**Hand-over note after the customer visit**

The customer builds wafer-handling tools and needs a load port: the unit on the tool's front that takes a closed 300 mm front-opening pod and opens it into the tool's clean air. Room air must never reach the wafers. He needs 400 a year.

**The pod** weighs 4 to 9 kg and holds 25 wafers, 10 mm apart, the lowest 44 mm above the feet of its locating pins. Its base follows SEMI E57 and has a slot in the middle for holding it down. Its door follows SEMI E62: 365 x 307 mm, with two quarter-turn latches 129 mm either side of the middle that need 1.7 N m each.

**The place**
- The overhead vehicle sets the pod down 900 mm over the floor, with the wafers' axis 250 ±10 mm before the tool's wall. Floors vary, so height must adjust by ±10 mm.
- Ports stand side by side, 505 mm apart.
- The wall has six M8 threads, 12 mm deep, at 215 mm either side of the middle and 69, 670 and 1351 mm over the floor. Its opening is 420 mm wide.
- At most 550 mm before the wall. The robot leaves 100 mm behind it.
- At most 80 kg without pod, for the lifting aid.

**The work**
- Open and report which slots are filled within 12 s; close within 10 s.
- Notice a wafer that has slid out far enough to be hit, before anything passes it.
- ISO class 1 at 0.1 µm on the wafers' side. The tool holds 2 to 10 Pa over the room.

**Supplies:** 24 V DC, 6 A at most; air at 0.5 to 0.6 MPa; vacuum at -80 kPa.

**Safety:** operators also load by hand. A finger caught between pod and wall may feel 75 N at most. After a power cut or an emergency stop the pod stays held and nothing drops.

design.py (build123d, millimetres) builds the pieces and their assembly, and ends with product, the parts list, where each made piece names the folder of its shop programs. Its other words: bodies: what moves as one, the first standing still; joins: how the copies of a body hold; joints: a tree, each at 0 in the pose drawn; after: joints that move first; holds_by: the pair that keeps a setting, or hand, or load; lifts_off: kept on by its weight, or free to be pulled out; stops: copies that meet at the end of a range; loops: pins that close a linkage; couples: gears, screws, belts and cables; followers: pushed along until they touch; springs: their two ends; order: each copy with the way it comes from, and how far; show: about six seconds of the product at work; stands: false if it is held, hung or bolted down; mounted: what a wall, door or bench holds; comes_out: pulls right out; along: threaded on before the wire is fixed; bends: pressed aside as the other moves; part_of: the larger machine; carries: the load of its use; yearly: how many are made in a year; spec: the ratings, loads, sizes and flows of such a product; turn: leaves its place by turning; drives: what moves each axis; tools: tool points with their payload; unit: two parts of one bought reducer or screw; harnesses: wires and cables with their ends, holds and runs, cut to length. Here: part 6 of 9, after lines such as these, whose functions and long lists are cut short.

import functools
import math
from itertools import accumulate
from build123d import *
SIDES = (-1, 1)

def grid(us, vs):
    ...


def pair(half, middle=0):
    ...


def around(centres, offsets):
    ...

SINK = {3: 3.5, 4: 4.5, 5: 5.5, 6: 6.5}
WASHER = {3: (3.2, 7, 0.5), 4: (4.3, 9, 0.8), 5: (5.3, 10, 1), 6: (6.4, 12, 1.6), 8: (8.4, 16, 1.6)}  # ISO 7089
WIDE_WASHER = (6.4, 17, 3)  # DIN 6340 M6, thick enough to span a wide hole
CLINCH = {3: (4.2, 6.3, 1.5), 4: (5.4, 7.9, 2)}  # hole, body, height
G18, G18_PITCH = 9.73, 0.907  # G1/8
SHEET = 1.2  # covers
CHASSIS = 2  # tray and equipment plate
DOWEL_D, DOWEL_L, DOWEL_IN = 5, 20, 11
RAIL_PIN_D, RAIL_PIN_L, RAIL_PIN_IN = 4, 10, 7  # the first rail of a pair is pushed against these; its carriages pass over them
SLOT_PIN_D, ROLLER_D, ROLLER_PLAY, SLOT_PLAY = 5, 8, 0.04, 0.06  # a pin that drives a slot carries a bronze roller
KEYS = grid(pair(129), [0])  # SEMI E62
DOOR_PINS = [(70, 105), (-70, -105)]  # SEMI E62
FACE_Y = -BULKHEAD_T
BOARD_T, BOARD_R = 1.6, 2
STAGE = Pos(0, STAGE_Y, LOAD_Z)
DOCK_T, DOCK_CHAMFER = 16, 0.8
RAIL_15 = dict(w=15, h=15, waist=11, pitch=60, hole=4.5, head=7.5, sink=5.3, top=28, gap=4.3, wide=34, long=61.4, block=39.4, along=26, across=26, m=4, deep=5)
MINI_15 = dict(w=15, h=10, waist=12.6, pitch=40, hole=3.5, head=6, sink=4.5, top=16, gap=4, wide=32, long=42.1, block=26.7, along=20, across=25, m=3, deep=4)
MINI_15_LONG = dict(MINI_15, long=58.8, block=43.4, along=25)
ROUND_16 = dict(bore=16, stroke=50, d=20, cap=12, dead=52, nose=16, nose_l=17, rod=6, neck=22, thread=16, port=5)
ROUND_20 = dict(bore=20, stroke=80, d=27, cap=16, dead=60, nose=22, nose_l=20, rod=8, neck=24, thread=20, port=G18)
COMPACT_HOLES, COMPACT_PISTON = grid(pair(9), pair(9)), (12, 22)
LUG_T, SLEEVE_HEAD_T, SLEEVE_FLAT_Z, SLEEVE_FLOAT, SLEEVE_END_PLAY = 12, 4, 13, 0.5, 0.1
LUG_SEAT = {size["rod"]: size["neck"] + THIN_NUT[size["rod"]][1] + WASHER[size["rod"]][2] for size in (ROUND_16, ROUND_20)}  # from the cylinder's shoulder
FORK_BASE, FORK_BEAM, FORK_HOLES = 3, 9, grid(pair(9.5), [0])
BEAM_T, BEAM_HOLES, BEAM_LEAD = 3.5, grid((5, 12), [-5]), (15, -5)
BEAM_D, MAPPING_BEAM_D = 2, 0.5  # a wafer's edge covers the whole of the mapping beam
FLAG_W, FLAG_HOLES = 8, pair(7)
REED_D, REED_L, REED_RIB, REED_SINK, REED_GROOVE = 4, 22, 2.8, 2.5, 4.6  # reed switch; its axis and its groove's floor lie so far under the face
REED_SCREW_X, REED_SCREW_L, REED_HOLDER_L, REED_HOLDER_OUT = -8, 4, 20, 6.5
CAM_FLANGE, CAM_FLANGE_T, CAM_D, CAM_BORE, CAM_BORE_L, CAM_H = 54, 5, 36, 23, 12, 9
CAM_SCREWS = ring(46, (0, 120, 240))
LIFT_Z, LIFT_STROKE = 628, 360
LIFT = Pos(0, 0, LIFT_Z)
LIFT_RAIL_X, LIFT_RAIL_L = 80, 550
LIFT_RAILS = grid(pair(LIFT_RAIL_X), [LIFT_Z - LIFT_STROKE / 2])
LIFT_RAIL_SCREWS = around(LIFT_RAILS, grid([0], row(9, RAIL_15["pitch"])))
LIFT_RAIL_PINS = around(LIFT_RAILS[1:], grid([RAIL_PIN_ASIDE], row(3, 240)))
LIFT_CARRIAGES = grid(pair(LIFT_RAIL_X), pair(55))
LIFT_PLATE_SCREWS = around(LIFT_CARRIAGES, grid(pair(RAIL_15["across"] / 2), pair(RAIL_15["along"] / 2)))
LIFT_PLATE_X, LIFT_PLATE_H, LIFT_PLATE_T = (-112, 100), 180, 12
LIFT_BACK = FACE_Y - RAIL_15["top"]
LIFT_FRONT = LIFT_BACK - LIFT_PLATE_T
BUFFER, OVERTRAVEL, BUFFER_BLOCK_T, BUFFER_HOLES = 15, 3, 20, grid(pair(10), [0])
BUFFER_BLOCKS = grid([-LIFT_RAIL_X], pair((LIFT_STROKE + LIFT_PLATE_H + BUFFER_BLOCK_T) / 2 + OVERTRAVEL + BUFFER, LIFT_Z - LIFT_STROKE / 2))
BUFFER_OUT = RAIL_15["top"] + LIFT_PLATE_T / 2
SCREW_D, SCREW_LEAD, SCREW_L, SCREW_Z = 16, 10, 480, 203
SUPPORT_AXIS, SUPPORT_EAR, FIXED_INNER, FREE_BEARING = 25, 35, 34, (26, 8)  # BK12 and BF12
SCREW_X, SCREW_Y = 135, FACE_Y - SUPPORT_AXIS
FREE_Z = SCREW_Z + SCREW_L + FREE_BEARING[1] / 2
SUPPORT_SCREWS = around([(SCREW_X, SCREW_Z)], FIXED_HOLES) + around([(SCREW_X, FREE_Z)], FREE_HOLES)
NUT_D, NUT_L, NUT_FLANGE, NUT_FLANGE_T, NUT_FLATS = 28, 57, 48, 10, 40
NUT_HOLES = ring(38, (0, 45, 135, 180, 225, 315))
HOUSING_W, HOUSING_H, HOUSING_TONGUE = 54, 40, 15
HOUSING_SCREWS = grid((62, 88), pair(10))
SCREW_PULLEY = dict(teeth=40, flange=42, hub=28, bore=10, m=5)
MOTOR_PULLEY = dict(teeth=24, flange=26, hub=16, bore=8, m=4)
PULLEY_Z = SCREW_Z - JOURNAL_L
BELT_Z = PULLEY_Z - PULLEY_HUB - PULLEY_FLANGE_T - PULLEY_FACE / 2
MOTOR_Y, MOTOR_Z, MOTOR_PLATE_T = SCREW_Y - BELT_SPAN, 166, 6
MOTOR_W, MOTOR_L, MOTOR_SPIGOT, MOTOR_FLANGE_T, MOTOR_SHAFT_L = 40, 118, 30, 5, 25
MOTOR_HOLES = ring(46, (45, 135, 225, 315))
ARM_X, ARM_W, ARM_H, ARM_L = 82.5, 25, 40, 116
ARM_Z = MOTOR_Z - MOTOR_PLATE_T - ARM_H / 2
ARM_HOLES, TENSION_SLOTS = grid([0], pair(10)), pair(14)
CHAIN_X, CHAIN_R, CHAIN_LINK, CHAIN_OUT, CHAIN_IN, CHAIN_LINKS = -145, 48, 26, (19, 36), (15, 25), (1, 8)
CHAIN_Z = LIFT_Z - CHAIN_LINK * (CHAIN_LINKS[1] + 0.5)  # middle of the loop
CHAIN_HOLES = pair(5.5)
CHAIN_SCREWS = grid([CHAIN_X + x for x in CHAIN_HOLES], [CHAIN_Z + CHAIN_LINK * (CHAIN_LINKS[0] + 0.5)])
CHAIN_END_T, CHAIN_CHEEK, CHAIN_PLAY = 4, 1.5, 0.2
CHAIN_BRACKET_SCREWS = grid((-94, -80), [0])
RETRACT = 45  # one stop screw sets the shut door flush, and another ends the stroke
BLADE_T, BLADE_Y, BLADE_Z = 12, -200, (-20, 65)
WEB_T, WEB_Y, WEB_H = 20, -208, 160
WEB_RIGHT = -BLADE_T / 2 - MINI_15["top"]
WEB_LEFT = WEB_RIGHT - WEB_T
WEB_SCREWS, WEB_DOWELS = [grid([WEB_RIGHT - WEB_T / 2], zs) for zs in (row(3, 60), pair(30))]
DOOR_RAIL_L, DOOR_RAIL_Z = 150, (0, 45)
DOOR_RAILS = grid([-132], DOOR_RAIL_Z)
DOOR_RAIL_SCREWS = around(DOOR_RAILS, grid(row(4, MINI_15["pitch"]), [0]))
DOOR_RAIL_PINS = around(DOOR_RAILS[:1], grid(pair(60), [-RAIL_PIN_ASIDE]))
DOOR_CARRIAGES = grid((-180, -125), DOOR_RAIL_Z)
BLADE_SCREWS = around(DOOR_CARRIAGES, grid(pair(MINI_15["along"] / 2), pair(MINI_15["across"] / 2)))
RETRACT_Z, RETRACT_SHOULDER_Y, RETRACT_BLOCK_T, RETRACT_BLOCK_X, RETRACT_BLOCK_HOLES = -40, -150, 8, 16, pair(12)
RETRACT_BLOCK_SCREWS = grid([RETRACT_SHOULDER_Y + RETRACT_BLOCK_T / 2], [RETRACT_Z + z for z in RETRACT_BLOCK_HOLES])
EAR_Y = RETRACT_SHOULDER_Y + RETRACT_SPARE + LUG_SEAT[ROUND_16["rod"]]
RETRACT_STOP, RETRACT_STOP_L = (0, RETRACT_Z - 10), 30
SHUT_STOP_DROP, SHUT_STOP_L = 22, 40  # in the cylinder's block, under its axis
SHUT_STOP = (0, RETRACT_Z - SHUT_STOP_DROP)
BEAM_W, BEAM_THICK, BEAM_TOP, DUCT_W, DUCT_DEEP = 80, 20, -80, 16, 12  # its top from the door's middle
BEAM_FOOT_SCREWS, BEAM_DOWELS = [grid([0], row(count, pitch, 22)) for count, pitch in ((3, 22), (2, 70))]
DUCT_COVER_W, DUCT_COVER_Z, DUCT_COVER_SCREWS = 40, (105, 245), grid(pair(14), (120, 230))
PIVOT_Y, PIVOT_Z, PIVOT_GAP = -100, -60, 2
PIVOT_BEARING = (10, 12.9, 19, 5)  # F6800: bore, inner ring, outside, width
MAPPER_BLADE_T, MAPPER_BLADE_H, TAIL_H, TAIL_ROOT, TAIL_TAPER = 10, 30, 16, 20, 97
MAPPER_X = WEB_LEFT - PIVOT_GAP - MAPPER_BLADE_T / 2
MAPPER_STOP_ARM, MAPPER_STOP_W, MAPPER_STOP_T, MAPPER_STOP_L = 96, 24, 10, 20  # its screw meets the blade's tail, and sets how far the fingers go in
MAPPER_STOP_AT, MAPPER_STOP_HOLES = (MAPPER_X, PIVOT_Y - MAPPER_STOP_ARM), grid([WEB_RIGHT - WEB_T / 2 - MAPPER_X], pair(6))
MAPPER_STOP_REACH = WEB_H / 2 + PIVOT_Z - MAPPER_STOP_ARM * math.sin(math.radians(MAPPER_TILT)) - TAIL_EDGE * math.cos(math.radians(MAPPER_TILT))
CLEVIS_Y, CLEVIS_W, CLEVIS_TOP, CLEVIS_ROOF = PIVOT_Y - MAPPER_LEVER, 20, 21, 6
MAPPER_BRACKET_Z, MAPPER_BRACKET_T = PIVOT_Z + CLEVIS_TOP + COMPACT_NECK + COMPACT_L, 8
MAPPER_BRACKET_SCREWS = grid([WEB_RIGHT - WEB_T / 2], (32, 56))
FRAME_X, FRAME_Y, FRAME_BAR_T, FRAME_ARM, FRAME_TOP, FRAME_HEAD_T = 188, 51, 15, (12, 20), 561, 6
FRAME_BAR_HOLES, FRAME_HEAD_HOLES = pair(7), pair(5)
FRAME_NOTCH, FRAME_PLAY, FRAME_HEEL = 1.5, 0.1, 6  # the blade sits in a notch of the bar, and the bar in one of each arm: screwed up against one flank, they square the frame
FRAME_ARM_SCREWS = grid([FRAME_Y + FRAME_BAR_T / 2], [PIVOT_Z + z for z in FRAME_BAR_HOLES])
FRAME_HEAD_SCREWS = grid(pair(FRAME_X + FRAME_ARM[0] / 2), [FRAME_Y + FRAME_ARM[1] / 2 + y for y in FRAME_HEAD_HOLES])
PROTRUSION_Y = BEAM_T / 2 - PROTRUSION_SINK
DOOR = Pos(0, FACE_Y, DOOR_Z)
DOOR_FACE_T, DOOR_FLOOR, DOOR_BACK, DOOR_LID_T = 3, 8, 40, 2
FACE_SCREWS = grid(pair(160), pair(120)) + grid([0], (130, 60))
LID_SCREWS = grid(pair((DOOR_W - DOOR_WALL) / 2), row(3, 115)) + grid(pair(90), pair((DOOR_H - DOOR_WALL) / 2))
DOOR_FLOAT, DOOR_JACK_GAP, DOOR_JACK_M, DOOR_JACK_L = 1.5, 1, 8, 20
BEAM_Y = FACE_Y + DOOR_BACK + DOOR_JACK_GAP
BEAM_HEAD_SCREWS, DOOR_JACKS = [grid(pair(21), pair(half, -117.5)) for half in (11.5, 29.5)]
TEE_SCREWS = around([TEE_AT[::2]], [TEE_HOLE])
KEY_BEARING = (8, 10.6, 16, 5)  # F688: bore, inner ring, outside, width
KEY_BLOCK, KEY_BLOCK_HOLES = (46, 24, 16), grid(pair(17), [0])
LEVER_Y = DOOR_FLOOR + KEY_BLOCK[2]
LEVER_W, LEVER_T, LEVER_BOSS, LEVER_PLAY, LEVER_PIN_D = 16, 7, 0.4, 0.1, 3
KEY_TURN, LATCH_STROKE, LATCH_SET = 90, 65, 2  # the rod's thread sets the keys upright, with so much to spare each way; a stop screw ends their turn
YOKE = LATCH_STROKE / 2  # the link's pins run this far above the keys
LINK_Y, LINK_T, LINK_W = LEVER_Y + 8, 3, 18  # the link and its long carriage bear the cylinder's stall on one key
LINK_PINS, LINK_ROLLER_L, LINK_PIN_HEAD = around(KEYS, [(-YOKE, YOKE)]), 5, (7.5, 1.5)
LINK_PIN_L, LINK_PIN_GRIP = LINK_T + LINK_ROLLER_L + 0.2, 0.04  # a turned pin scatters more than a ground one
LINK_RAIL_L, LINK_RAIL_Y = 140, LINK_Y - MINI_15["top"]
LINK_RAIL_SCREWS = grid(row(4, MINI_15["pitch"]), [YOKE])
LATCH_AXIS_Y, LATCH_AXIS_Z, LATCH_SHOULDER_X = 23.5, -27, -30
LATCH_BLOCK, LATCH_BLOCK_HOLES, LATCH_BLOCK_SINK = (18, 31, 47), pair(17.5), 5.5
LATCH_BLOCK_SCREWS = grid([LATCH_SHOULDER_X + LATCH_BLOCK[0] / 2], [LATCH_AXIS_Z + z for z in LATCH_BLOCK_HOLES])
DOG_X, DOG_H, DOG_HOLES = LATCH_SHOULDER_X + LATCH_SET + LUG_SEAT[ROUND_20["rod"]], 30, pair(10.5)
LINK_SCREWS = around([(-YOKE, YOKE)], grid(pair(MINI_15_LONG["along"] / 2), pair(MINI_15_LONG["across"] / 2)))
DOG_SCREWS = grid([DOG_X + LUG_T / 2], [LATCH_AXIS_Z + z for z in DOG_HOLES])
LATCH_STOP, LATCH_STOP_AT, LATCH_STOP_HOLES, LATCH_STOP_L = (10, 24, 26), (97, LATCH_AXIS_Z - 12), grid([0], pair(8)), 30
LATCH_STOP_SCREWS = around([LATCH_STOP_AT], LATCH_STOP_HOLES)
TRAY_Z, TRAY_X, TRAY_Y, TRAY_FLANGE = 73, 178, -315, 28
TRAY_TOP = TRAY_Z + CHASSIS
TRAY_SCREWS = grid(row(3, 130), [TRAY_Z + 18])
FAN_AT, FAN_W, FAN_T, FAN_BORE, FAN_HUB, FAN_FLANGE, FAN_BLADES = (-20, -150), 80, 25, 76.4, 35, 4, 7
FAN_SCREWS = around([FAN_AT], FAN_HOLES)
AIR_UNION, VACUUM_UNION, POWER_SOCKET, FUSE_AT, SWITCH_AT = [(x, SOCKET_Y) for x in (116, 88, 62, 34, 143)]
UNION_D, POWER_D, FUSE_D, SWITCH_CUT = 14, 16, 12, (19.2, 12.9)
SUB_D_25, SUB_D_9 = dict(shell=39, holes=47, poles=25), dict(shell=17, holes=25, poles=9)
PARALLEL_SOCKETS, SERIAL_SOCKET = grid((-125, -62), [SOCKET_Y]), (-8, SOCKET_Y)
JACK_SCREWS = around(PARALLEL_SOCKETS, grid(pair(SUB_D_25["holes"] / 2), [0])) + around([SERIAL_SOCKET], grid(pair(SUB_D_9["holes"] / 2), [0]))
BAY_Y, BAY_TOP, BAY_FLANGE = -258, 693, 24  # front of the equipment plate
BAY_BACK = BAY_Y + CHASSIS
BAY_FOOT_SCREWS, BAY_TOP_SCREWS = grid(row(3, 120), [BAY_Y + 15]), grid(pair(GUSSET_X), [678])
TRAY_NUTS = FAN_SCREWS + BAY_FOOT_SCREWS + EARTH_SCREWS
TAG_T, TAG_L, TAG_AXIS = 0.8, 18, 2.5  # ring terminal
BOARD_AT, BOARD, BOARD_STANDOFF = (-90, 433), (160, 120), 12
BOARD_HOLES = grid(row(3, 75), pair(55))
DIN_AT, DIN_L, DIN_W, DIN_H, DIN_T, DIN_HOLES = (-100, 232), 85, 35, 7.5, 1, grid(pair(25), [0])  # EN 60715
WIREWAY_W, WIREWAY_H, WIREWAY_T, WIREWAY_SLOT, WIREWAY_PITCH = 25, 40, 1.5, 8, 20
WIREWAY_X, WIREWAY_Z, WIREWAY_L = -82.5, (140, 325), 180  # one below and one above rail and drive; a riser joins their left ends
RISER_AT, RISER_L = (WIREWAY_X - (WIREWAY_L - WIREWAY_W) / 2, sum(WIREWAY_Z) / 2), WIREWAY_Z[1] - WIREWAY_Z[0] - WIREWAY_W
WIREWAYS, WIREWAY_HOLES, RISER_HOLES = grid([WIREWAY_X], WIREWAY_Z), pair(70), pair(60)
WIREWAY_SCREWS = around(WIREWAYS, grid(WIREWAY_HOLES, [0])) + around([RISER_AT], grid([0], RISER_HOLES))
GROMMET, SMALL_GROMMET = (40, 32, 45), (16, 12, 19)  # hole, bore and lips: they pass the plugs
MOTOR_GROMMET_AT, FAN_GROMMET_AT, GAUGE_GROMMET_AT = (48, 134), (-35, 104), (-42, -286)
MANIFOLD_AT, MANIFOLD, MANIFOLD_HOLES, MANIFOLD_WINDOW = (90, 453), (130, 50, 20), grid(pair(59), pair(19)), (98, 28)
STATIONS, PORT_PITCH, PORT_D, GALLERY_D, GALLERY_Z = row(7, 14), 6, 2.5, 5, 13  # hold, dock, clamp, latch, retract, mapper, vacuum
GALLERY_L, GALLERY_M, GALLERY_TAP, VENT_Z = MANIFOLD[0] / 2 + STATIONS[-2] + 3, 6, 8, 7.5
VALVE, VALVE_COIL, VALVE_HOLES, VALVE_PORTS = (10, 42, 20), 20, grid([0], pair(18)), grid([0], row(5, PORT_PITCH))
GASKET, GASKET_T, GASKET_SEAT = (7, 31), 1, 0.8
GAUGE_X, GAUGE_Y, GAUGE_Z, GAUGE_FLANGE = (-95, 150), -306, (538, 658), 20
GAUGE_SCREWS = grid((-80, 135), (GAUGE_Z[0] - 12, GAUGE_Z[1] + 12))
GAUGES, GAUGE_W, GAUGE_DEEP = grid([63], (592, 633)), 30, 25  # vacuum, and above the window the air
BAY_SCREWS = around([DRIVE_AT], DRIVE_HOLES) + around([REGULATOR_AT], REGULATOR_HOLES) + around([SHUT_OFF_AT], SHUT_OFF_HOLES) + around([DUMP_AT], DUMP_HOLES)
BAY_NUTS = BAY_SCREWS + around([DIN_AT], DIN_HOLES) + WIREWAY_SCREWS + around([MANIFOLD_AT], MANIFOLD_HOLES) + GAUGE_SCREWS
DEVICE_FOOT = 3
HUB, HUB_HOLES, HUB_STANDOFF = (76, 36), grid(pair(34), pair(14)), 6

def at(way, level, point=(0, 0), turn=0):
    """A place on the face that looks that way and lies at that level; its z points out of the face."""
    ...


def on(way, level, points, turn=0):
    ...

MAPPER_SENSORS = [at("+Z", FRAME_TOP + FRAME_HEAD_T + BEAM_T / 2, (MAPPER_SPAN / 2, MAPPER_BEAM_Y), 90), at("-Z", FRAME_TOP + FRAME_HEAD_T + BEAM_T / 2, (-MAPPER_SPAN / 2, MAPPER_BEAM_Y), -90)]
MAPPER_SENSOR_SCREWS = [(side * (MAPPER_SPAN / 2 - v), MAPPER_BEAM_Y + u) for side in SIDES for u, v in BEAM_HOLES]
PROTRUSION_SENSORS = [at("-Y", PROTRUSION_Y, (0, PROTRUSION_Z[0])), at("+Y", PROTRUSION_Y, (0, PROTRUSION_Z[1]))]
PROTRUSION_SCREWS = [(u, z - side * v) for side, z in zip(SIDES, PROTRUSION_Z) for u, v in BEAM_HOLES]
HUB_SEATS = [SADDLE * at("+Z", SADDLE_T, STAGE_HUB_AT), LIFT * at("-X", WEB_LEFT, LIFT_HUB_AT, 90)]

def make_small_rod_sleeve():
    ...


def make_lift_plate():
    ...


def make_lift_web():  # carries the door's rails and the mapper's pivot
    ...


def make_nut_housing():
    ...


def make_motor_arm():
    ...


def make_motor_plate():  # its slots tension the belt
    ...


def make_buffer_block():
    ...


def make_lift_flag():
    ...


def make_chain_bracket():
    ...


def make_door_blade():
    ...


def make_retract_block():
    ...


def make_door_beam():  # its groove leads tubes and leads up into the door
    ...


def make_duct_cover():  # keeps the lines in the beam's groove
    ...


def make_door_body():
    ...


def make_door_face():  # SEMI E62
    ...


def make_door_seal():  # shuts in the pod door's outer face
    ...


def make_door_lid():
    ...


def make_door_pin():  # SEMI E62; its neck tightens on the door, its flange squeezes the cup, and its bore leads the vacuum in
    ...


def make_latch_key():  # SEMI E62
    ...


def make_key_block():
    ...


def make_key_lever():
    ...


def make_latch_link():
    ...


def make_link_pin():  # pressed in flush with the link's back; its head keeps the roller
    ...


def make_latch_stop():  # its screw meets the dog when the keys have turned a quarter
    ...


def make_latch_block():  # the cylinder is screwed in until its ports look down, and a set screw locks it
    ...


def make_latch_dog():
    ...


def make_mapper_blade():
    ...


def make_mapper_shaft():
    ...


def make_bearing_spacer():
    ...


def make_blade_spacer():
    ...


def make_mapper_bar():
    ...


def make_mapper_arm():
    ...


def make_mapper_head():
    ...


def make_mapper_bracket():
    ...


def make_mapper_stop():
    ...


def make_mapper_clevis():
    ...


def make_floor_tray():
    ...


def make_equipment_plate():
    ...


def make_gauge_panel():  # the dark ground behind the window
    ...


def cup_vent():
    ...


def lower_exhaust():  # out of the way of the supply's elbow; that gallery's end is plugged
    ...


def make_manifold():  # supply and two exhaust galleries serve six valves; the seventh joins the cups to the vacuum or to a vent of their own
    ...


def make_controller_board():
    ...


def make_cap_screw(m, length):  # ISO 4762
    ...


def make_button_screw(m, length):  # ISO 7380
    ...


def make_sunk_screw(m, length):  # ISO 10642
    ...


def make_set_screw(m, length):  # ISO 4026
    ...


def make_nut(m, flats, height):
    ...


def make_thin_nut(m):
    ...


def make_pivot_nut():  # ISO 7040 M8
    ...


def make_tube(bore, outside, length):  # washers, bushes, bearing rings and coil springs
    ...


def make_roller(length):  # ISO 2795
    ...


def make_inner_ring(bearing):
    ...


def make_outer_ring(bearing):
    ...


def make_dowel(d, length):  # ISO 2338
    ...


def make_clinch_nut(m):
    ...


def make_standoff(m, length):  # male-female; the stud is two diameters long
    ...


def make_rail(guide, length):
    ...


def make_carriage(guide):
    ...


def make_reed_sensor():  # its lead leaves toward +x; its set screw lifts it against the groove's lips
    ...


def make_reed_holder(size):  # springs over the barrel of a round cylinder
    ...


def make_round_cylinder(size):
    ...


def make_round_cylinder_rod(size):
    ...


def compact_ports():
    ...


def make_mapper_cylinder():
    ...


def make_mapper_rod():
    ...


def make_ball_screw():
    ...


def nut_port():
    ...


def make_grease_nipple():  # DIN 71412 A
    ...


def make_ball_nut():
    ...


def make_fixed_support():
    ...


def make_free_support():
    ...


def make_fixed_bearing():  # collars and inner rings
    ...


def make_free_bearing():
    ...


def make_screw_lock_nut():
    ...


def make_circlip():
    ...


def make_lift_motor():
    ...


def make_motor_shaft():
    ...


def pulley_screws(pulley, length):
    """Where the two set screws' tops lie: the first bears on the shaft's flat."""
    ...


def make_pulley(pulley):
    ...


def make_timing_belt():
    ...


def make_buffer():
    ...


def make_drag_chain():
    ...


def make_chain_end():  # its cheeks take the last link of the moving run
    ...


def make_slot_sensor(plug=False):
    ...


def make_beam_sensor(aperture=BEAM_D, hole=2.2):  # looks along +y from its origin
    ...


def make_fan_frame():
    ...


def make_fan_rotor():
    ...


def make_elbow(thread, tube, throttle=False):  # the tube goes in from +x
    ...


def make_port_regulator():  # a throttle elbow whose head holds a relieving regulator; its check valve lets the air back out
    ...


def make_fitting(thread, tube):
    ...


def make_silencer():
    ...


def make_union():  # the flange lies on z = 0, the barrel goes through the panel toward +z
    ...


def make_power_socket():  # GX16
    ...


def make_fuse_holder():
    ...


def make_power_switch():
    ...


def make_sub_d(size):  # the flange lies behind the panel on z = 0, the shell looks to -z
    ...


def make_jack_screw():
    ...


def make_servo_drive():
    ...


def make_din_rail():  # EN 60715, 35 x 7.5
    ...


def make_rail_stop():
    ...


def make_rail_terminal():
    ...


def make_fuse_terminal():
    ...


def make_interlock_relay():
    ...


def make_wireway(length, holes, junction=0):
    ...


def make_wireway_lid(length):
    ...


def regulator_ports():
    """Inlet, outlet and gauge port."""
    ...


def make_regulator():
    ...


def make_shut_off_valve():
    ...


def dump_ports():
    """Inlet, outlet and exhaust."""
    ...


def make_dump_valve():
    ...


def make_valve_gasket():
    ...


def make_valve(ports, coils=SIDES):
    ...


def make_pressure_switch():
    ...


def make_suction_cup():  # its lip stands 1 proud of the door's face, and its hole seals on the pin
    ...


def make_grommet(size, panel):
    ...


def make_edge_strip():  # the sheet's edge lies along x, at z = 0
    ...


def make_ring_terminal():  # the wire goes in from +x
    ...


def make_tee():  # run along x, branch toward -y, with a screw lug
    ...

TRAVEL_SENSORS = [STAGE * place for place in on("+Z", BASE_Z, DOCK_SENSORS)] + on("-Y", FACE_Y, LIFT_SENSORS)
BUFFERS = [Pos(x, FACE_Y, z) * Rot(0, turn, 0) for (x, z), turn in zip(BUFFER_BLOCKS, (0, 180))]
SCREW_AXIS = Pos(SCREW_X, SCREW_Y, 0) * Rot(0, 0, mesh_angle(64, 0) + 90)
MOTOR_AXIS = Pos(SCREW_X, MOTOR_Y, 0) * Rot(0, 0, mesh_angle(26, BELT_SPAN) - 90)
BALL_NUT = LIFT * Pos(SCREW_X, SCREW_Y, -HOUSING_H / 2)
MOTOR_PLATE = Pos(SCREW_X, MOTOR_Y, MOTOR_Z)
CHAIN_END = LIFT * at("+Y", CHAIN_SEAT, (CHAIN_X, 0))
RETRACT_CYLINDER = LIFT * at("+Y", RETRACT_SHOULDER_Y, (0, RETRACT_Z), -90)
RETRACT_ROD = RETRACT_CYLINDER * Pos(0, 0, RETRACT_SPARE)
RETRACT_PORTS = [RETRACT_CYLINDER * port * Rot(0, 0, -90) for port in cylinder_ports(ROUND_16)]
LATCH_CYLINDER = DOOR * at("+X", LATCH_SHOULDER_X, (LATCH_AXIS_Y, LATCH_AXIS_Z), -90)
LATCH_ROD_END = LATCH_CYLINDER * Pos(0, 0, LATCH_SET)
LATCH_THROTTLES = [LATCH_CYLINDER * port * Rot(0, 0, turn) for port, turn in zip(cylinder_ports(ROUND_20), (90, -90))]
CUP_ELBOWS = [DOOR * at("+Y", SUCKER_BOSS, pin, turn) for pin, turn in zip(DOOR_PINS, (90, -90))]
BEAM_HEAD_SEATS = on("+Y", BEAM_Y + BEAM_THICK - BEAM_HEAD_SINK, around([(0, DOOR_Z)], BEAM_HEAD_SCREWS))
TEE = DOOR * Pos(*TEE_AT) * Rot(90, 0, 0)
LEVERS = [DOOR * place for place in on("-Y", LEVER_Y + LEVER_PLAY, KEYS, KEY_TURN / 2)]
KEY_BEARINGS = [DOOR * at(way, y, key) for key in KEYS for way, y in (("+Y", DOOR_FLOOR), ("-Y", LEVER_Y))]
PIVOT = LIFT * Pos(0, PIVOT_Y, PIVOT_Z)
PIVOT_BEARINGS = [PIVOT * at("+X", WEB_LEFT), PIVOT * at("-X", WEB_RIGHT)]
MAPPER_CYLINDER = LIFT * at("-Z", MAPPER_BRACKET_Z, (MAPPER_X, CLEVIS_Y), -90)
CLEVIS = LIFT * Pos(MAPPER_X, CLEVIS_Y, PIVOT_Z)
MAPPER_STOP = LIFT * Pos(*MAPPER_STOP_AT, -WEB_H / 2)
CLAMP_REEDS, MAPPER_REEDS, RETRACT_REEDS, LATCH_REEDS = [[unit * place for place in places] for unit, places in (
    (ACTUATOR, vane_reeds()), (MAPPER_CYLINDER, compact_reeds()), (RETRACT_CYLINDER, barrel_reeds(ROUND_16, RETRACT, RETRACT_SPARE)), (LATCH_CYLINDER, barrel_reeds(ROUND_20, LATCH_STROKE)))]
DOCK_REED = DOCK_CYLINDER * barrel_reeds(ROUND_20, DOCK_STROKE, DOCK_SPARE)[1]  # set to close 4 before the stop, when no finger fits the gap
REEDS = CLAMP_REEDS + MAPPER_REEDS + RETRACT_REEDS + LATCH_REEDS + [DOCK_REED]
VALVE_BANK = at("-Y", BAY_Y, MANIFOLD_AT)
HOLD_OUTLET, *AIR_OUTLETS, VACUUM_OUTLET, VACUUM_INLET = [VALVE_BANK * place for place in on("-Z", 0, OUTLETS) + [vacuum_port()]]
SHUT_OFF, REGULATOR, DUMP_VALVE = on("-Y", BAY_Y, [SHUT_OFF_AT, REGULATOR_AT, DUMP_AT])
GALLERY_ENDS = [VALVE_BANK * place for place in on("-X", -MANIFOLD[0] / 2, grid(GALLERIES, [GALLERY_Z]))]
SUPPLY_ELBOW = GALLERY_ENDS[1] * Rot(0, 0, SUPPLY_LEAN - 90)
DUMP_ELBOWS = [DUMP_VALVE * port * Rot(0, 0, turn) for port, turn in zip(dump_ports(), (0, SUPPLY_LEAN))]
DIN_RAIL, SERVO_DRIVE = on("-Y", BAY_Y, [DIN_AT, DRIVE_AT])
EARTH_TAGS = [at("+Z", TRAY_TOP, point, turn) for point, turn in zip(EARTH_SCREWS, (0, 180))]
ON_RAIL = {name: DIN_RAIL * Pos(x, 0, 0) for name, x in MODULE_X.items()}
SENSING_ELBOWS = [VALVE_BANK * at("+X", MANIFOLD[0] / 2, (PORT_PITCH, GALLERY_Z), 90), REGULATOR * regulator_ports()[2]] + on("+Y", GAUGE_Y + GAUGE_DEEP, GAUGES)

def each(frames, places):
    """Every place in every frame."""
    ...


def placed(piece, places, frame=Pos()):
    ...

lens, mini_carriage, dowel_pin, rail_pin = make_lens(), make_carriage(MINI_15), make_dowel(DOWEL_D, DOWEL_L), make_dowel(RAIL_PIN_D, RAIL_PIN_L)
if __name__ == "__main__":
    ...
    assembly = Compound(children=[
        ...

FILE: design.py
        *placed(make_cap_screw(4, 12), on("-Z", -DOCK_T - CAM_FLANGE_T, CAM_SCREWS), STAGE),  # Cam ring screw
        # lift
        *placed(make_rail(RAIL_15, LIFT_RAIL_L), on("-Y", FACE_Y, LIFT_RAILS, 90)),  # Lift rail
        *placed(make_cap_screw(4, 20), on("-Y", FACE_Y - RAIL_15["h"] + RAIL_15["sink"], LIFT_RAIL_SCREWS)),  # Lift rail screw
        *placed(rail_pin, on("-Y", FACE_Y + RAIL_PIN_IN, LIFT_RAIL_PINS)),  # Lift rail pin
        *placed(make_carriage(RAIL_15), on("-Y", FACE_Y, LIFT_CARRIAGES, 90), LIFT),  # Lift carriage
        LIFT * make_lift_plate(),  # Lift plate-1
        *placed(make_cap_screw(4, 12), on("-Y", LIFT_FRONT + SINK[4], LIFT_PLATE_SCREWS), LIFT),  # Lift plate screw
        LIFT * make_lift_web(),  # Lift web-1
        *placed(make_cap_screw(6, 16), on("+Y", LIFT_BACK - SINK[6], WEB_SCREWS), LIFT),  # Lift web screw
        *placed(dowel_pin, on("+Y", LIFT_FRONT - DOWEL_IN, WEB_DOWELS), LIFT),  # Web dowel
        LIFT * at("-X", LIFT_PLATE_X[0], (FACE_Y - BUFFER_OUT, 0), 180) * make_lift_flag(),  # Lift flag-1
        *placed(make_cap_screw(3, 8), on("-X", LIFT_PLATE_X[0] - SHEET, grid([FACE_Y - BUFFER_OUT], FLAG_HOLES)), LIFT),  # Lift flag screw
        *placed(make_slot_sensor(), TRAVEL_SENSORS),  # Travel sensor
        *placed(make_cap_screw(3, 8), each(TRAVEL_SENSORS, on("+Z", FORK_BASE, FORK_HOLES))),  # Travel sensor screw
        LIFT * make_nut_housing(),  # Nut housing-1
        *placed(make_cap_screw(5, 20), on("-Y", LIFT_FRONT - HOUSING_TONGUE + SINK[5], HOUSING_SCREWS), LIFT),  # Nut housing screw
        BALL_NUT * make_ball_nut(),  # Ball nut-1
        *placed(make_cap_screw(5, 20), on("-Z", -NUT_FLANGE_T, NUT_HOLES), BALL_NUT),  # Nut flange screw
        BALL_NUT * nut_port() * make_grease_nipple(),  # Grease nipple-1
        SCREW_AXIS * Pos(0, 0, SCREW_Z) * make_ball_screw(),  # Ball screw-1
        at("+Z", SCREW_Z, (SCREW_X, SCREW_Y), 180) * make_fixed_support(),  # Fixed support-1
        SCREW_AXIS * Pos(0, 0, SCREW_Z) * make_fixed_bearing(),  # Fixed bearing-1
        SCREW_AXIS * at("-Z", SCREW_Z - FIXED_INNER) * make_screw_lock_nut(),  # Bearing lock nut-1
        at("+Z", FREE_Z, (SCREW_X, SCREW_Y), 180) * make_free_support(),  # Free support-1
        SCREW_AXIS * Pos(0, 0, FREE_Z) * make_free_bearing(),  # Free bearing-1
        SCREW_AXIS * Pos(0, 0, SCREW_Z + SCREW_L + FREE_BEARING[1]) * make_circlip(),  # Circlip-1
        *placed(make_cap_screw(6, 45), on("-Y", FACE_Y - SUPPORT_EAR, SUPPORT_SCREWS)),  # Support screw
        SCREW_AXIS * at("-Z", PULLEY_Z) * make_pulley(SCREW_PULLEY),  # Large pulley-1
        *placed(make_set_screw(SCREW_PULLEY["m"], 8), pulley_screws(SCREW_PULLEY, 8), SCREW_AXIS * at("-Z", PULLEY_Z)),  # Large pulley set screw
        MOTOR_AXIS * at("-Z", PULLEY_Z) * make_pulley(MOTOR_PULLEY),  # Small pulley-1
        *placed(make_set_screw(MOTOR_PULLEY["m"], 4), pulley_screws(MOTOR_PULLEY, 4), MOTOR_AXIS * at("-Z", PULLEY_Z)),  # Small pulley set screw
        at("+Z", BELT_Z, (SCREW_X, SCREW_Y), -90) * make_timing_belt(),  # Timing belt-1
        MOTOR_PLATE * at("-Z", 0) * make_lift_motor(),  # Lift motor-1
        MOTOR_AXIS * at("-Z", MOTOR_Z) * make_motor_shaft(),  # Motor shaft-1
        *placed(make_cap_screw(4, 10), on("+Z", MOTOR_FLANGE_T, MOTOR_HOLES), MOTOR_PLATE),  # Motor screw
        MOTOR_PLATE * make_motor_plate(),  # Motor plate-1
        *placed(make_tube(*WASHER[5]), on("+Z", 0, grid([ARM_X - SCREW_X], TENSION_SLOTS)), MOTOR_PLATE),  # Motor plate washer
        *placed(make_cap_screw(5, 16), on("+Z", WASHER[5][2], grid([ARM_X - SCREW_X], TENSION_SLOTS)), MOTOR_PLATE),  # Motor plate screw
        Pos(ARM_X, FACE_Y, ARM_Z) * make_motor_arm(),  # Motor arm-1
        *placed(make_cap_screw(6, 20), on("+Y", -SINK[6], around([(ARM_X, ARM_Z)], ARM_HOLES))),  # Motor arm screw
        *placed(make_buffer_block(), BUFFERS),  # Buffer block
        *placed(make_cap_screw(5, 20), on("+Y", -SINK[5], around(BUFFER_BLOCKS, BUFFER_HOLES))),  # Buffer block screw
        *placed(make_buffer(), each(BUFFERS, [at("+Z", BUFFER_BLOCK_T / 2, (0, -BUFFER_OUT))])),  # Buffer
        at("-Y", FACE_Y, (CHAIN_X, CHAIN_Z)) * make_drag_chain(),  # Drag chain-1
        *placed(make_button_screw(3, 8), on("-Y", FACE_Y - (CHAIN_OUT[0] - CHAIN_IN[0]) / 2, CHAIN_SCREWS)),  # Drag chain screw
        LIFT * make_chain_bracket(),  # Chain bracket-1
        *placed(make_cap_screw(4, 10), on("-Y", LIFT_FRONT - CHASSIS, CHAIN_BRACKET_SCREWS), LIFT),  # Chain bracket screw
        CHAIN_END * make_chain_end(),  # Chain end-1
        *placed(make_button_screw(3, 8), on("+Z", CHAIN_END_T / 2, grid(CHAIN_HOLES, [0])), CHAIN_END),  # Chain end screw
        *placed(make_nut(3, 5.5, 2.4), on("-Z", -CHASSIS, grid(CHAIN_HOLES, [0])), CHAIN_END),  # Chain end nut
        # door slide
        *placed(make_rail(MINI_15, DOOR_RAIL_L), on("+X", WEB_RIGHT, DOOR_RAILS, 90), LIFT),  # Door rail
        *placed(make_cap_screw(3, 12), on("+X", WEB_RIGHT + MINI_15["h"] - MINI_15["sink"], DOOR_RAIL_SCREWS), LIFT),  # Door rail screw
        *placed(rail_pin, on("+X", WEB_RIGHT - RAIL_PIN_IN, DOOR_RAIL_PINS), LIFT),  # Door rail pin
        *placed(mini_carriage, on("+X", WEB_RIGHT, DOOR_CARRIAGES, 90), LIFT),  # Door carriage
        LIFT * make_door_blade(),  # Door blade-1
        *placed(make_cap_screw(3, 12), on("+X", BLADE_T / 2 - SINK[3], BLADE_SCREWS), LIFT),  # Door blade screw
        LIFT * Pos(0, RETRACT_SHOULDER_Y, RETRACT_Z) * make_retract_block(),  # Retract block-1
        *placed(make_cap_screw(4, 25), on("-X", WEB_LEFT + SINK[4], RETRACT_BLOCK_SCREWS), LIFT),  # Retract block screw
        RETRACT_CYLINDER * make_round_cylinder(ROUND_16),  # Door cylinder-1
        RETRACT_ROD * make_round_cylinder_rod(ROUND_16),  # Door rod-1
        RETRACT_ROD * Pos(0, 0, ROUND_16["neck"]) * make_thin_nut(6),  # Door rod nut-1
        RETRACT_ROD * at("-Z", LUG_SEAT[6]) * make_tube(*WASHER[6]),  # Door rod washer-1
        RETRACT_ROD * Pos(0, 0, LUG_SEAT[6]) * make_small_rod_sleeve(),  # Small rod sleeve-1
        RETRACT_CYLINDER * Pos(0, 0, RETRACT_BLOCK_T) * make_thin_nut(ROUND_16["nose"]),  # Door cylinder nut-1
        LIFT * at("+Y", EAR_Y + LUG_T + RETRACT + RETRACT_STOP_L, RETRACT_STOP) * make_cap_screw(6, RETRACT_STOP_L),  # Retract stop screw-1
        LIFT * at("+Y", LIFT_BACK, RETRACT_STOP) * make_thin_nut(6),  # Retract stop nut-1
        LIFT * at("-Y", EAR_Y - SHUT_STOP_L, SHUT_STOP) * make_set_screw(6, SHUT_STOP_L),  # Shut stop screw-1
        LIFT * at("-Y", RETRACT_SHOULDER_Y, SHUT_STOP) * make_thin_nut(6),  # Shut stop nut-1
        RETRACT_PORTS[0] * make_port_regulator(),  # Door regulator-1
        *placed(make_elbow(5, 4, True), RETRACT_PORTS[1:]),  # Throttle
        LIFT * Pos(0, BEAM_Y, 0) * make_door_beam(),  # Door beam-1
        *placed(make_cap_screw(6, 25), on("+Y", BEAM_Y + BEAM_THICK - SINK[6], around([(0, LIFT_Z)], BEAM_FOOT_SCREWS))),  # Beam foot screw
        *placed(make_tube(*WIDE_WASHER), BEAM_HEAD_SEATS),  # Beam head washer
        *placed(make_cap_screw(6, 25), each(BEAM_HEAD_SEATS, [Pos(0, 0, WIDE_WASHER[2])])),  # Beam head screw
        *placed(make_set_screw(DOOR_JACK_M, DOOR_JACK_L), on("+Y", DOOR_BACK + DOOR_JACK_L, DOOR_JACKS), DOOR),  # Door jack screw
        *placed(dowel_pin, on("+Y", BEAM_Y - DOWEL_IN, BEAM_DOWELS), LIFT),  # Beam dowel
        LIFT * Pos(0, BEAM_Y, 0) * make_duct_cover(),  # Duct cover-1
        *placed(make_button_screw(3, 8), on("-Y", BEAM_Y - SHEET, DUCT_COVER_SCREWS), LIFT),  # Duct cover screw
        # port door
        DOOR * make_door_body(),  # Door body-1
        DOOR * make_door_face(),  # Door face-1
        *placed(make_sunk_screw(3, 8), on("-Y", 0, FACE_SCREWS), DOOR),  # Door face screw
        DOOR * Pos(0, DOOR_FACE_T, 0) * make_door_seal(),  # Door seal-1
        DOOR * Pos(0, DOOR_BACK, 0) * make_door_lid(),  # Door lid-1
        *placed(make_button_screw(3, 8), on("+Y", DOOR_BACK + DOOR_LID_T, LID_SCREWS), DOOR),  # Door lid screw
        *placed(make_suction_cup(), on("-Y", 0, DOOR_PINS), DOOR),  # Suction cup
        *placed(make_door_pin(), on("-Y", 0, DOOR_PINS), DOOR),  # Door pin
        *placed(make_elbow(5, 4), CUP_ELBOWS),  # Elbow
        TEE * make_tee(),  # Vacuum tee-1
        DOOR * at("+Y", DOOR_FLOOR + DEVICE_FOOT, TEE_SCREWS[0]) * make_cap_screw(3, 6),  # Tee screw-1
        *placed(make_latch_key(), on("-Y", 0, KEYS), DOOR),  # Latch key
        *placed(make_key_block(), on("+Y", DOOR_FLOOR, KEYS), DOOR),  # Key block
        *placed(make_cap_screw(4, 16), on("+Y", LEVER_Y - SINK[4], around(KEYS, KEY_BLOCK_HOLES)), DOOR),  # Key block screw
        *placed(make_outer_ring(KEY_BEARING), KEY_BEARINGS),  # Key bearing outer
        *placed(make_inner_ring(KEY_BEARING), KEY_BEARINGS),  # Key bearing inner
        *placed(make_key_lever(), LEVERS),  # Key lever
        *placed(make_dowel(LEVER_PIN_D, LEVER_W), each(LEVERS, [at("+X", -LEVER_W / 2, (0, -LEVER_BOSS - LEVER_T / 2))])),  # Lever pin
        DOOR * at("+Y", LINK_RAIL_Y, (0, YOKE)) * make_rail(MINI_15, LINK_RAIL_L),  # Link rail-1
        *placed(make_cap_screw(3, 12), on("+Y", LINK_RAIL_Y + MINI_15["h"] - MINI_15["sink"], LINK_RAIL_SCREWS), DOOR),  # Link rail screw
        DOOR * at("+Y", LINK_RAIL_Y, (-YOKE, YOKE)) * make_carriage(MINI_15_LONG),  # Link carriage-1
        DOOR * Pos(0, LINK_Y, 0) * make_latch_link(),  # Latch link-1
        *placed(make_sunk_screw(3, 6), on("+Y", LINK_Y + LINK_T, LINK_SCREWS), DOOR),  # Link screw
        *placed(make_link_pin(), on("-Y", LINK_Y + LINK_T - LINK_PIN_L, LINK_PINS), DOOR),  # Link pin
        *placed(make_roller(LINK_ROLLER_L), on("+Y", LINK_Y + LINK_T - LINK_PIN_L, LINK_PINS), DOOR),  # Link roller
        DOOR * Pos(DOG_X, LATCH_AXIS_Y, LATCH_AXIS_Z) * make_latch_dog(),  # Latch dog-1
        *placed(make_sunk_screw(3, 10), on("+Y", LINK_Y + LINK_T, DOG_SCREWS), DOOR),  # Latch dog screw
        DOOR * Pos(LATCH_SHOULDER_X, DOOR_FLOOR, LATCH_AXIS_Z) * make_latch_block(),  # Latch block-1
        *placed(make_cap_screw(4, 30), on("+Y", DOOR_FLOOR + LATCH_BLOCK[1] - LATCH_BLOCK_SINK, LATCH_BLOCK_SCREWS), DOOR),  # Latch block screw
        LATCH_CYLINDER * make_round_cylinder(ROUND_20),  # Latch cylinder-1
        LATCH_CYLINDER * make_round_cylinder_rod(ROUND_20),  # Latch rod-1
        LATCH_ROD_END * Pos(0, 0, ROUND_20["neck"]) * make_thin_nut(8),  # Latch rod nut-1
        LATCH_ROD_END * at("-Z", LUG_SEAT[8]) * make_tube(*WASHER[8]),  # Latch rod washer-1
        DOOR * at("+Y", LATCH_AXIS_Y + ROUND_20["nose"] / 2 + 3, (LATCH_SHOULDER_X + LATCH_BLOCK[0] / 2, LATCH_AXIS_Z)) * make_set_screw(3, 3),  # Latch cylinder set screw-1
        DOOR * Pos(LATCH_STOP_AT[0], DOOR_FLOOR, LATCH_STOP_AT[1]) * make_latch_stop(),  # Latch stop-1
        *placed(make_cap_screw(3, 25), on("+Y", DOOR_FLOOR + LATCH_STOP[1] - SINK[3], LATCH_STOP_SCREWS), DOOR),  # Latch stop foot screw
        DOOR * at("+X", DOG_X + LUG_T + LATCH_STROKE + LATCH_STOP_L, (LATCH_AXIS_Y, LATCH_STOP_AT[1])) * make_set_screw(4, LATCH_STOP_L),  # Latch stop screw-1
        DOOR * at("+X", LATCH_STOP_AT[0] + LATCH_STOP[0] / 2, (LATCH_AXIS_Y, LATCH_STOP_AT[1])) * make_thin_nut(4),  # Latch stop nut-1
        *placed(make_elbow(G18, 4, True), LATCH_THROTTLES),  # Latch throttle
        # mapper
        *placed(make_outer_ring(PIVOT_BEARING), PIVOT_BEARINGS),  # Pivot bearing outer
        *placed(make_inner_ring(PIVOT_BEARING), PIVOT_BEARINGS),  # Pivot bearing inner
        PIVOT * at("+X", WEB_LEFT + PIVOT_BEARING[3]) * make_bearing_spacer(),  # Bearing spacer-1
        PIVOT * at("-X", WEB_LEFT) * make_blade_spacer(),  # Blade spacer-1
        PIVOT * at("-X", WEB_RIGHT) * make_mapper_shaft(),  # Mapper shaft-1
        PIVOT * Pos(MAPPER_X, 0, 0) * make_mapper_blade(),  # Mapper blade-1
        PIVOT * at("-X", MAPPER_X - MAPPER_BLADE_T / 2) * make_tube(*WASHER[8]),  # Pivot washer-1
        PIVOT * at("-X", MAPPER_X - MAPPER_BLADE_T / 2 - WASHER[8][2]) * make_pivot_nut(),  # Pivot nut-1
        LIFT * Pos(0, FRAME_Y, PIVOT_Z) * make_mapper_bar(),  # Mapper bar-1
        *placed(make_cap_screw(5, 20), on("+Y", FRAME_Y - PIVOT_Y + FRAME_BAR_T - SINK[5], grid([MAPPER_X], FRAME_BAR_HOLES)), PIVOT),  # Mapper bar screw
        *placed(make_mapper_arm(), on("+Z", PIVOT_Z, grid(pair(FRAME_X + FRAME_ARM[0] / 2), [FRAME_Y])), LIFT),  # Mapper arm
        *placed(make_button_screw(4, 20), on("-X", FRAME_NOTCH - FRAME_X - FRAME_ARM[0], FRAME_ARM_SCREWS) + on("+X", FRAME_X + FRAME_ARM[0] - FRAME_NOTCH, FRAME_ARM_SCREWS), LIFT),  # Mapper arm screw
        LIFT * Pos(0, 0, FRAME_TOP) * make_mapper_head(),  # Mapper head-1
        *placed(make_button_screw(4, 12), on("+Z", FRAME_TOP + FRAME_HEAD_T, FRAME_HEAD_SCREWS), LIFT),  # Mapper head screw
        *placed(make_beam_sensor(MAPPING_BEAM_D), MAPPER_SENSORS, LIFT),  # Mapping sensor
        *placed(make_cap_screw(2, 8), on("+Z", FRAME_TOP + FRAME_HEAD_T + BEAM_T, MAPPER_SENSOR_SCREWS), LIFT),  # Mapping sensor screw
        *placed(make_beam_sensor(), PROTRUSION_SENSORS),  # Protrusion sensor
        *placed(make_cap_screw(2, 6), on("+Y", PROTRUSION_Y + BEAM_T / 2, PROTRUSION_SCREWS)),  # Protrusion sensor screw
        LIFT * make_mapper_bracket(),  # Mapper bracket-1
        *placed(make_cap_screw(5, 16), on("-Y", WEB_Y - MAPPER_BRACKET_T, MAPPER_BRACKET_SCREWS), LIFT),  # Mapper bracket screw
        MAPPER_CYLINDER * make_mapper_cylinder(),  # Mapper cylinder-1
        *placed(make_cap_screw(4, 16), on("-Z", -MAPPER_BRACKET_T, COMPACT_HOLES), MAPPER_CYLINDER),  # Mapper cylinder screw
        *placed(make_elbow(5, 4, True), compact_ports(), MAPPER_CYLINDER),  # Throttle
        MAPPER_CYLINDER * make_mapper_rod(),  # Mapper rod-1
        CLEVIS * make_mapper_clevis(),  # Mapper clevis-1
        CLEVIS * at("-Z", CLEVIS_TOP - CLEVIS_ROOF) * make_cap_screw(4, 12),  # Clevis screw-1
        CLEVIS * at("+X", -CLEVIS_W / 2) * make_dowel(SLOT_PIN_D, CLEVIS_W),  # Clevis pin-1
        CLEVIS * at("+X", -MAPPER_BLADE_T / 2) * make_roller(MAPPER_BLADE_T),  # Clevis roller-1
        MAPPER_STOP * make_mapper_stop(),  # Mapper stop-1
        *placed(make_cap_screw(4, 12), on("-Z", SINK[4] - MAPPER_STOP_T, MAPPER_STOP_HOLES), MAPPER_STOP),  # Mapper stop foot screw

        MAPPER_STOP * at("-Z", MAPPER_STOP_REACH - MAPPER_STOP_L) * make_cap_screw(6, MAPPER_STOP_L),  # Mapper stop screw-1
        MAPPER_STOP * at("-Z", -MAPPER_STOP_T) * make_thin_nut(6),  # Mapper stop nut-1
        # reed switches
        *placed(make_reed_holder(ROUND_16), RETRACT_REEDS),  # Reed holder
        *placed(make_reed_holder(ROUND_20), LATCH_REEDS),  # Latch reed holder
        DOCK_REED * make_reed_holder(ROUND_20),  # Dock reed holder-1
        *placed(make_reed_sensor(), REEDS),  # Reed sensor
        *placed(make_set_screw(2, REED_SCREW_L), each(REEDS, [Pos(REED_SCREW_X, 0, REED_SCREW_L - REED_GROOVE)])),  # Reed screw
        # floor tray
        Pos(0, 0, TRAY_Z) * make_floor_tray(),  # Floor tray-1
        *placed(make_button_screw(5, 12), on("-Y", FACE_Y - CHASSIS, TRAY_SCREWS)),  # Tray screw
        *placed(make_clinch_nut(4), on("-Z", TRAY_Z, TRAY_NUTS)),  # Tray nut
        at("+Z", TRAY_TOP, FAN_AT) * make_fan_frame(),  # Fan frame-1
        at("+Z", TRAY_TOP, FAN_AT) * make_fan_rotor(),  # Fan rotor-1
        *placed(make_cap_screw(4, 30), on("+Z", TRAY_TOP + FAN_T, FAN_SCREWS)),  # Fan screw
        *placed(make_union(), on("+Z", TRAY_Z, [AIR_UNION, VACUUM_UNION])),  # Union
        *placed(make_thin_nut(UNION_D), on("+Z", TRAY_TOP, [AIR_UNION, VACUUM_UNION])),  # Union nut
        at("-Z", TRAY_TOP, POWER_SOCKET) * make_power_socket(),  # Power socket-1
        at("-Z", TRAY_Z, POWER_SOCKET) * make_nut(POWER_D, 18, 2),  # Power socket nut-1
        at("+Z", TRAY_Z, FUSE_AT) * make_fuse_holder(),  # Fuse holder-1
        at("+Z", TRAY_TOP, FUSE_AT) * make_thin_nut(FUSE_D),  # Fuse holder nut-1
        at("-Z", TRAY_Z, SWITCH_AT) * make_power_switch(),  # Power switch-1
        *placed(make_sub_d(SUB_D_25), on("+Z", TRAY_TOP, PARALLEL_SOCKETS)),  # Parallel socket
        at("+Z", TRAY_TOP, SERIAL_SOCKET) * make_sub_d(SUB_D_9),  # Serial socket-1
        *placed(make_jack_screw(), on("-Z", TRAY_Z, JACK_SCREWS)),  # Jack screw
        *placed(make_ring_terminal(), EARTH_TAGS),  # Earth terminal
        *placed(make_tube(*WASHER[4]), each(EARTH_TAGS, [Pos(0, 0, TAG_T)])),  # Earth washer
        *placed(make_cap_screw(4, 8), each(EARTH_TAGS, [Pos(0, 0, TAG_T + WASHER[4][2])])),  # Earth screw
        # equipment plate
        Pos(0, BAY_Y, 0) * make_equipment_plate(),  # Equipment plate-1
        *placed(make_button_screw(4, 8), on("+Z", TRAY_TOP + CHASSIS, BAY_FOOT_SCREWS)),  # Equipment foot screw
        *placed(make_button_screw(5, 12), on("-Y", BAY_Y, BAY_TOP_SCREWS)),  # Equipment top screw
        *placed(make_clinch_nut(4), on("+Y", BAY_BACK, BAY_NUTS)),  # Equipment nut
        at("-Y", BAY_Y, MOTOR_GROMMET_AT) * make_grommet(GROMMET, CHASSIS),  # Grommet-1
        at("-Y", BAY_Y, FAN_GROMMET_AT) * make_grommet(SMALL_GROMMET, CHASSIS),  # Fan grommet-1
        at("-Z", GAUGE_Z[0], GAUGE_GROMMET_AT) * make_grommet(SMALL_GROMMET, SHEET),  # Gauge grommet-1
        Pos(0, BAY_Y + CHASSIS / 2, BAY_TOP) * make_edge_strip(),  # Edge strip-1
        *placed(make_tube(3, CLINCH[3][0], BOARD_STANDOFF), on("-Y", BAY_BACK, around([BOARD_AT], BOARD_HOLES))),  # Controller standoff
        at("-Y", BAY_BACK - BOARD_STANDOFF, BOARD_AT) * make_controller_board(),  # Controller board-1
        *placed(make_button_screw(3, 6), on("-Y", BAY_BACK - BOARD_STANDOFF - BOARD_T, around([BOARD_AT], BOARD_HOLES))),  # Controller screw
        SERVO_DRIVE * make_servo_drive(),  # Servo drive-1
        DIN_RAIL * make_din_rail(),  # DIN rail-1
        *placed(make_button_screw(4, 6), on("+Z", DIN_T, DIN_HOLES), DIN_RAIL),  # DIN rail screw
        *placed(make_rail_stop(), [ON_RAIL["left"], ON_RAIL["right"]]),  # Rail stop
        ON_RAIL["earth"] * make_rail_terminal(),  # Rail earth terminal-1
        *placed(make_rail_terminal(), [ON_RAIL["0 V"], ON_RAIL["24 V"]]),  # Supply terminal
        ON_RAIL["fan fuse"] * make_fuse_terminal(),  # Fan fuse terminal-1
        ON_RAIL["drive fuse"] * make_fuse_terminal(),  # Drive fuse terminal-1
        ON_RAIL["relay"] * make_interlock_relay(),  # Interlock relay-1
        *placed(make_wireway(WIREWAY_L, WIREWAY_HOLES, 1.5 * WIREWAY_PITCH), on("-Y", BAY_Y, WIREWAYS)),  # Wireway
        *placed(make_wireway_lid(WIREWAY_L), on("-Y", BAY_Y, WIREWAYS)),  # Wireway lid
        at("-Y", BAY_Y, RISER_AT, 90) * make_wireway(RISER_L, RISER_HOLES),  # Riser-1
        at("-Y", BAY_Y, RISER_AT, 90) * make_wireway_lid(RISER_L),  # Riser lid-1
        *placed(make_button_screw(4, 6), on("-Y", BAY_Y - WIREWAY_T, WIREWAY_SCREWS)),  # Wireway screw
        SHUT_OFF * make_shut_off_valve(),  # Shut-off valve-1
        REGULATOR * make_regulator(),  # Regulator-1
        *placed(make_cap_screw(4, 8), on("-Y", BAY_Y - DEVICE_FOOT, BAY_SCREWS)),  # Device screw
        *placed(make_elbow(G18, 6), regulator_ports()[:2], REGULATOR),  # Regulator elbow
        DUMP_VALVE * make_dump_valve(),  # Dump valve-1
        *placed(make_elbow(G18, 6), DUMP_ELBOWS),  # Dump valve elbow
        VALVE_BANK * make_manifold(),  # Manifold-1
        *placed(make_cap_screw(4, 25), on("+Z", MANIFOLD[2], MANIFOLD_HOLES), VALVE_BANK),  # Manifold screw
        *placed(make_valve_gasket(), on("+Z", MANIFOLD[2] + GASKET_SEAT, grid(STATIONS, [0])), VALVE_BANK),  # Valve gasket
        *placed(make_valve(5), on("+Z", MANIFOLD[2], grid(STATIONS[1:-1], [0])), VALVE_BANK),  # Air valve
        VALVE_BANK * at("+Z", MANIFOLD[2], (STATIONS[0], 0)) * make_valve(3, SIDES[1:]),  # Hold valve-1
        VALVE_BANK * at("+Z", MANIFOLD[2], (STATIONS[-1], 0)) * make_valve(3),  # Vacuum valve-1
        *placed(make_cap_screw(2, 25), on("+Z", MANIFOLD[2] + VALVE[2], around(grid(STATIONS, [0]), VALVE_HOLES)), VALVE_BANK),  # Valve screw
        *placed(make_fitting(5, 4), [HOLD_OUTLET, *AIR_OUTLETS, VACUUM_OUTLET]),  # Outlet fitting
        VACUUM_INLET * make_fitting(5, 6),  # Vacuum fitting-1
        SUPPLY_ELBOW * make_elbow(6, 6),  # Supply elbow-1
        GALLERY_ENDS[0] * make_set_screw(GALLERY_M, GALLERY_M),  # Gallery plug-1
        *placed(make_silencer(), [VALVE_BANK * lower_exhaust(), GALLERY_ENDS[2], VALVE_BANK * cup_vent(), DUMP_VALVE * dump_ports()[2]]),  # Silencer
        Pos(0, BAY_Y, 0) * make_gauge_panel(),  # Gauge panel-1
        *placed(make_button_screw(4, 8), on("-Y", BAY_Y - SHEET, GAUGE_SCREWS)),  # Gauge panel screw
        at("-Y", GAUGE_Y, GAUGES[0]) * make_pressure_switch(),  # Vacuum switch-1
        at("-Y", GAUGE_Y, GAUGES[1]) * make_pressure_switch(),  # Pressure switch-1
        *placed(make_elbow(5, 4), SENSING_ELBOWS),  # Elbow
        # sensor hubs
        *placed(make_standoff(3, HUB_STANDOFF), each(HUB_SEATS, on("+Z", 0, HUB_HOLES))),  # Hub standoff
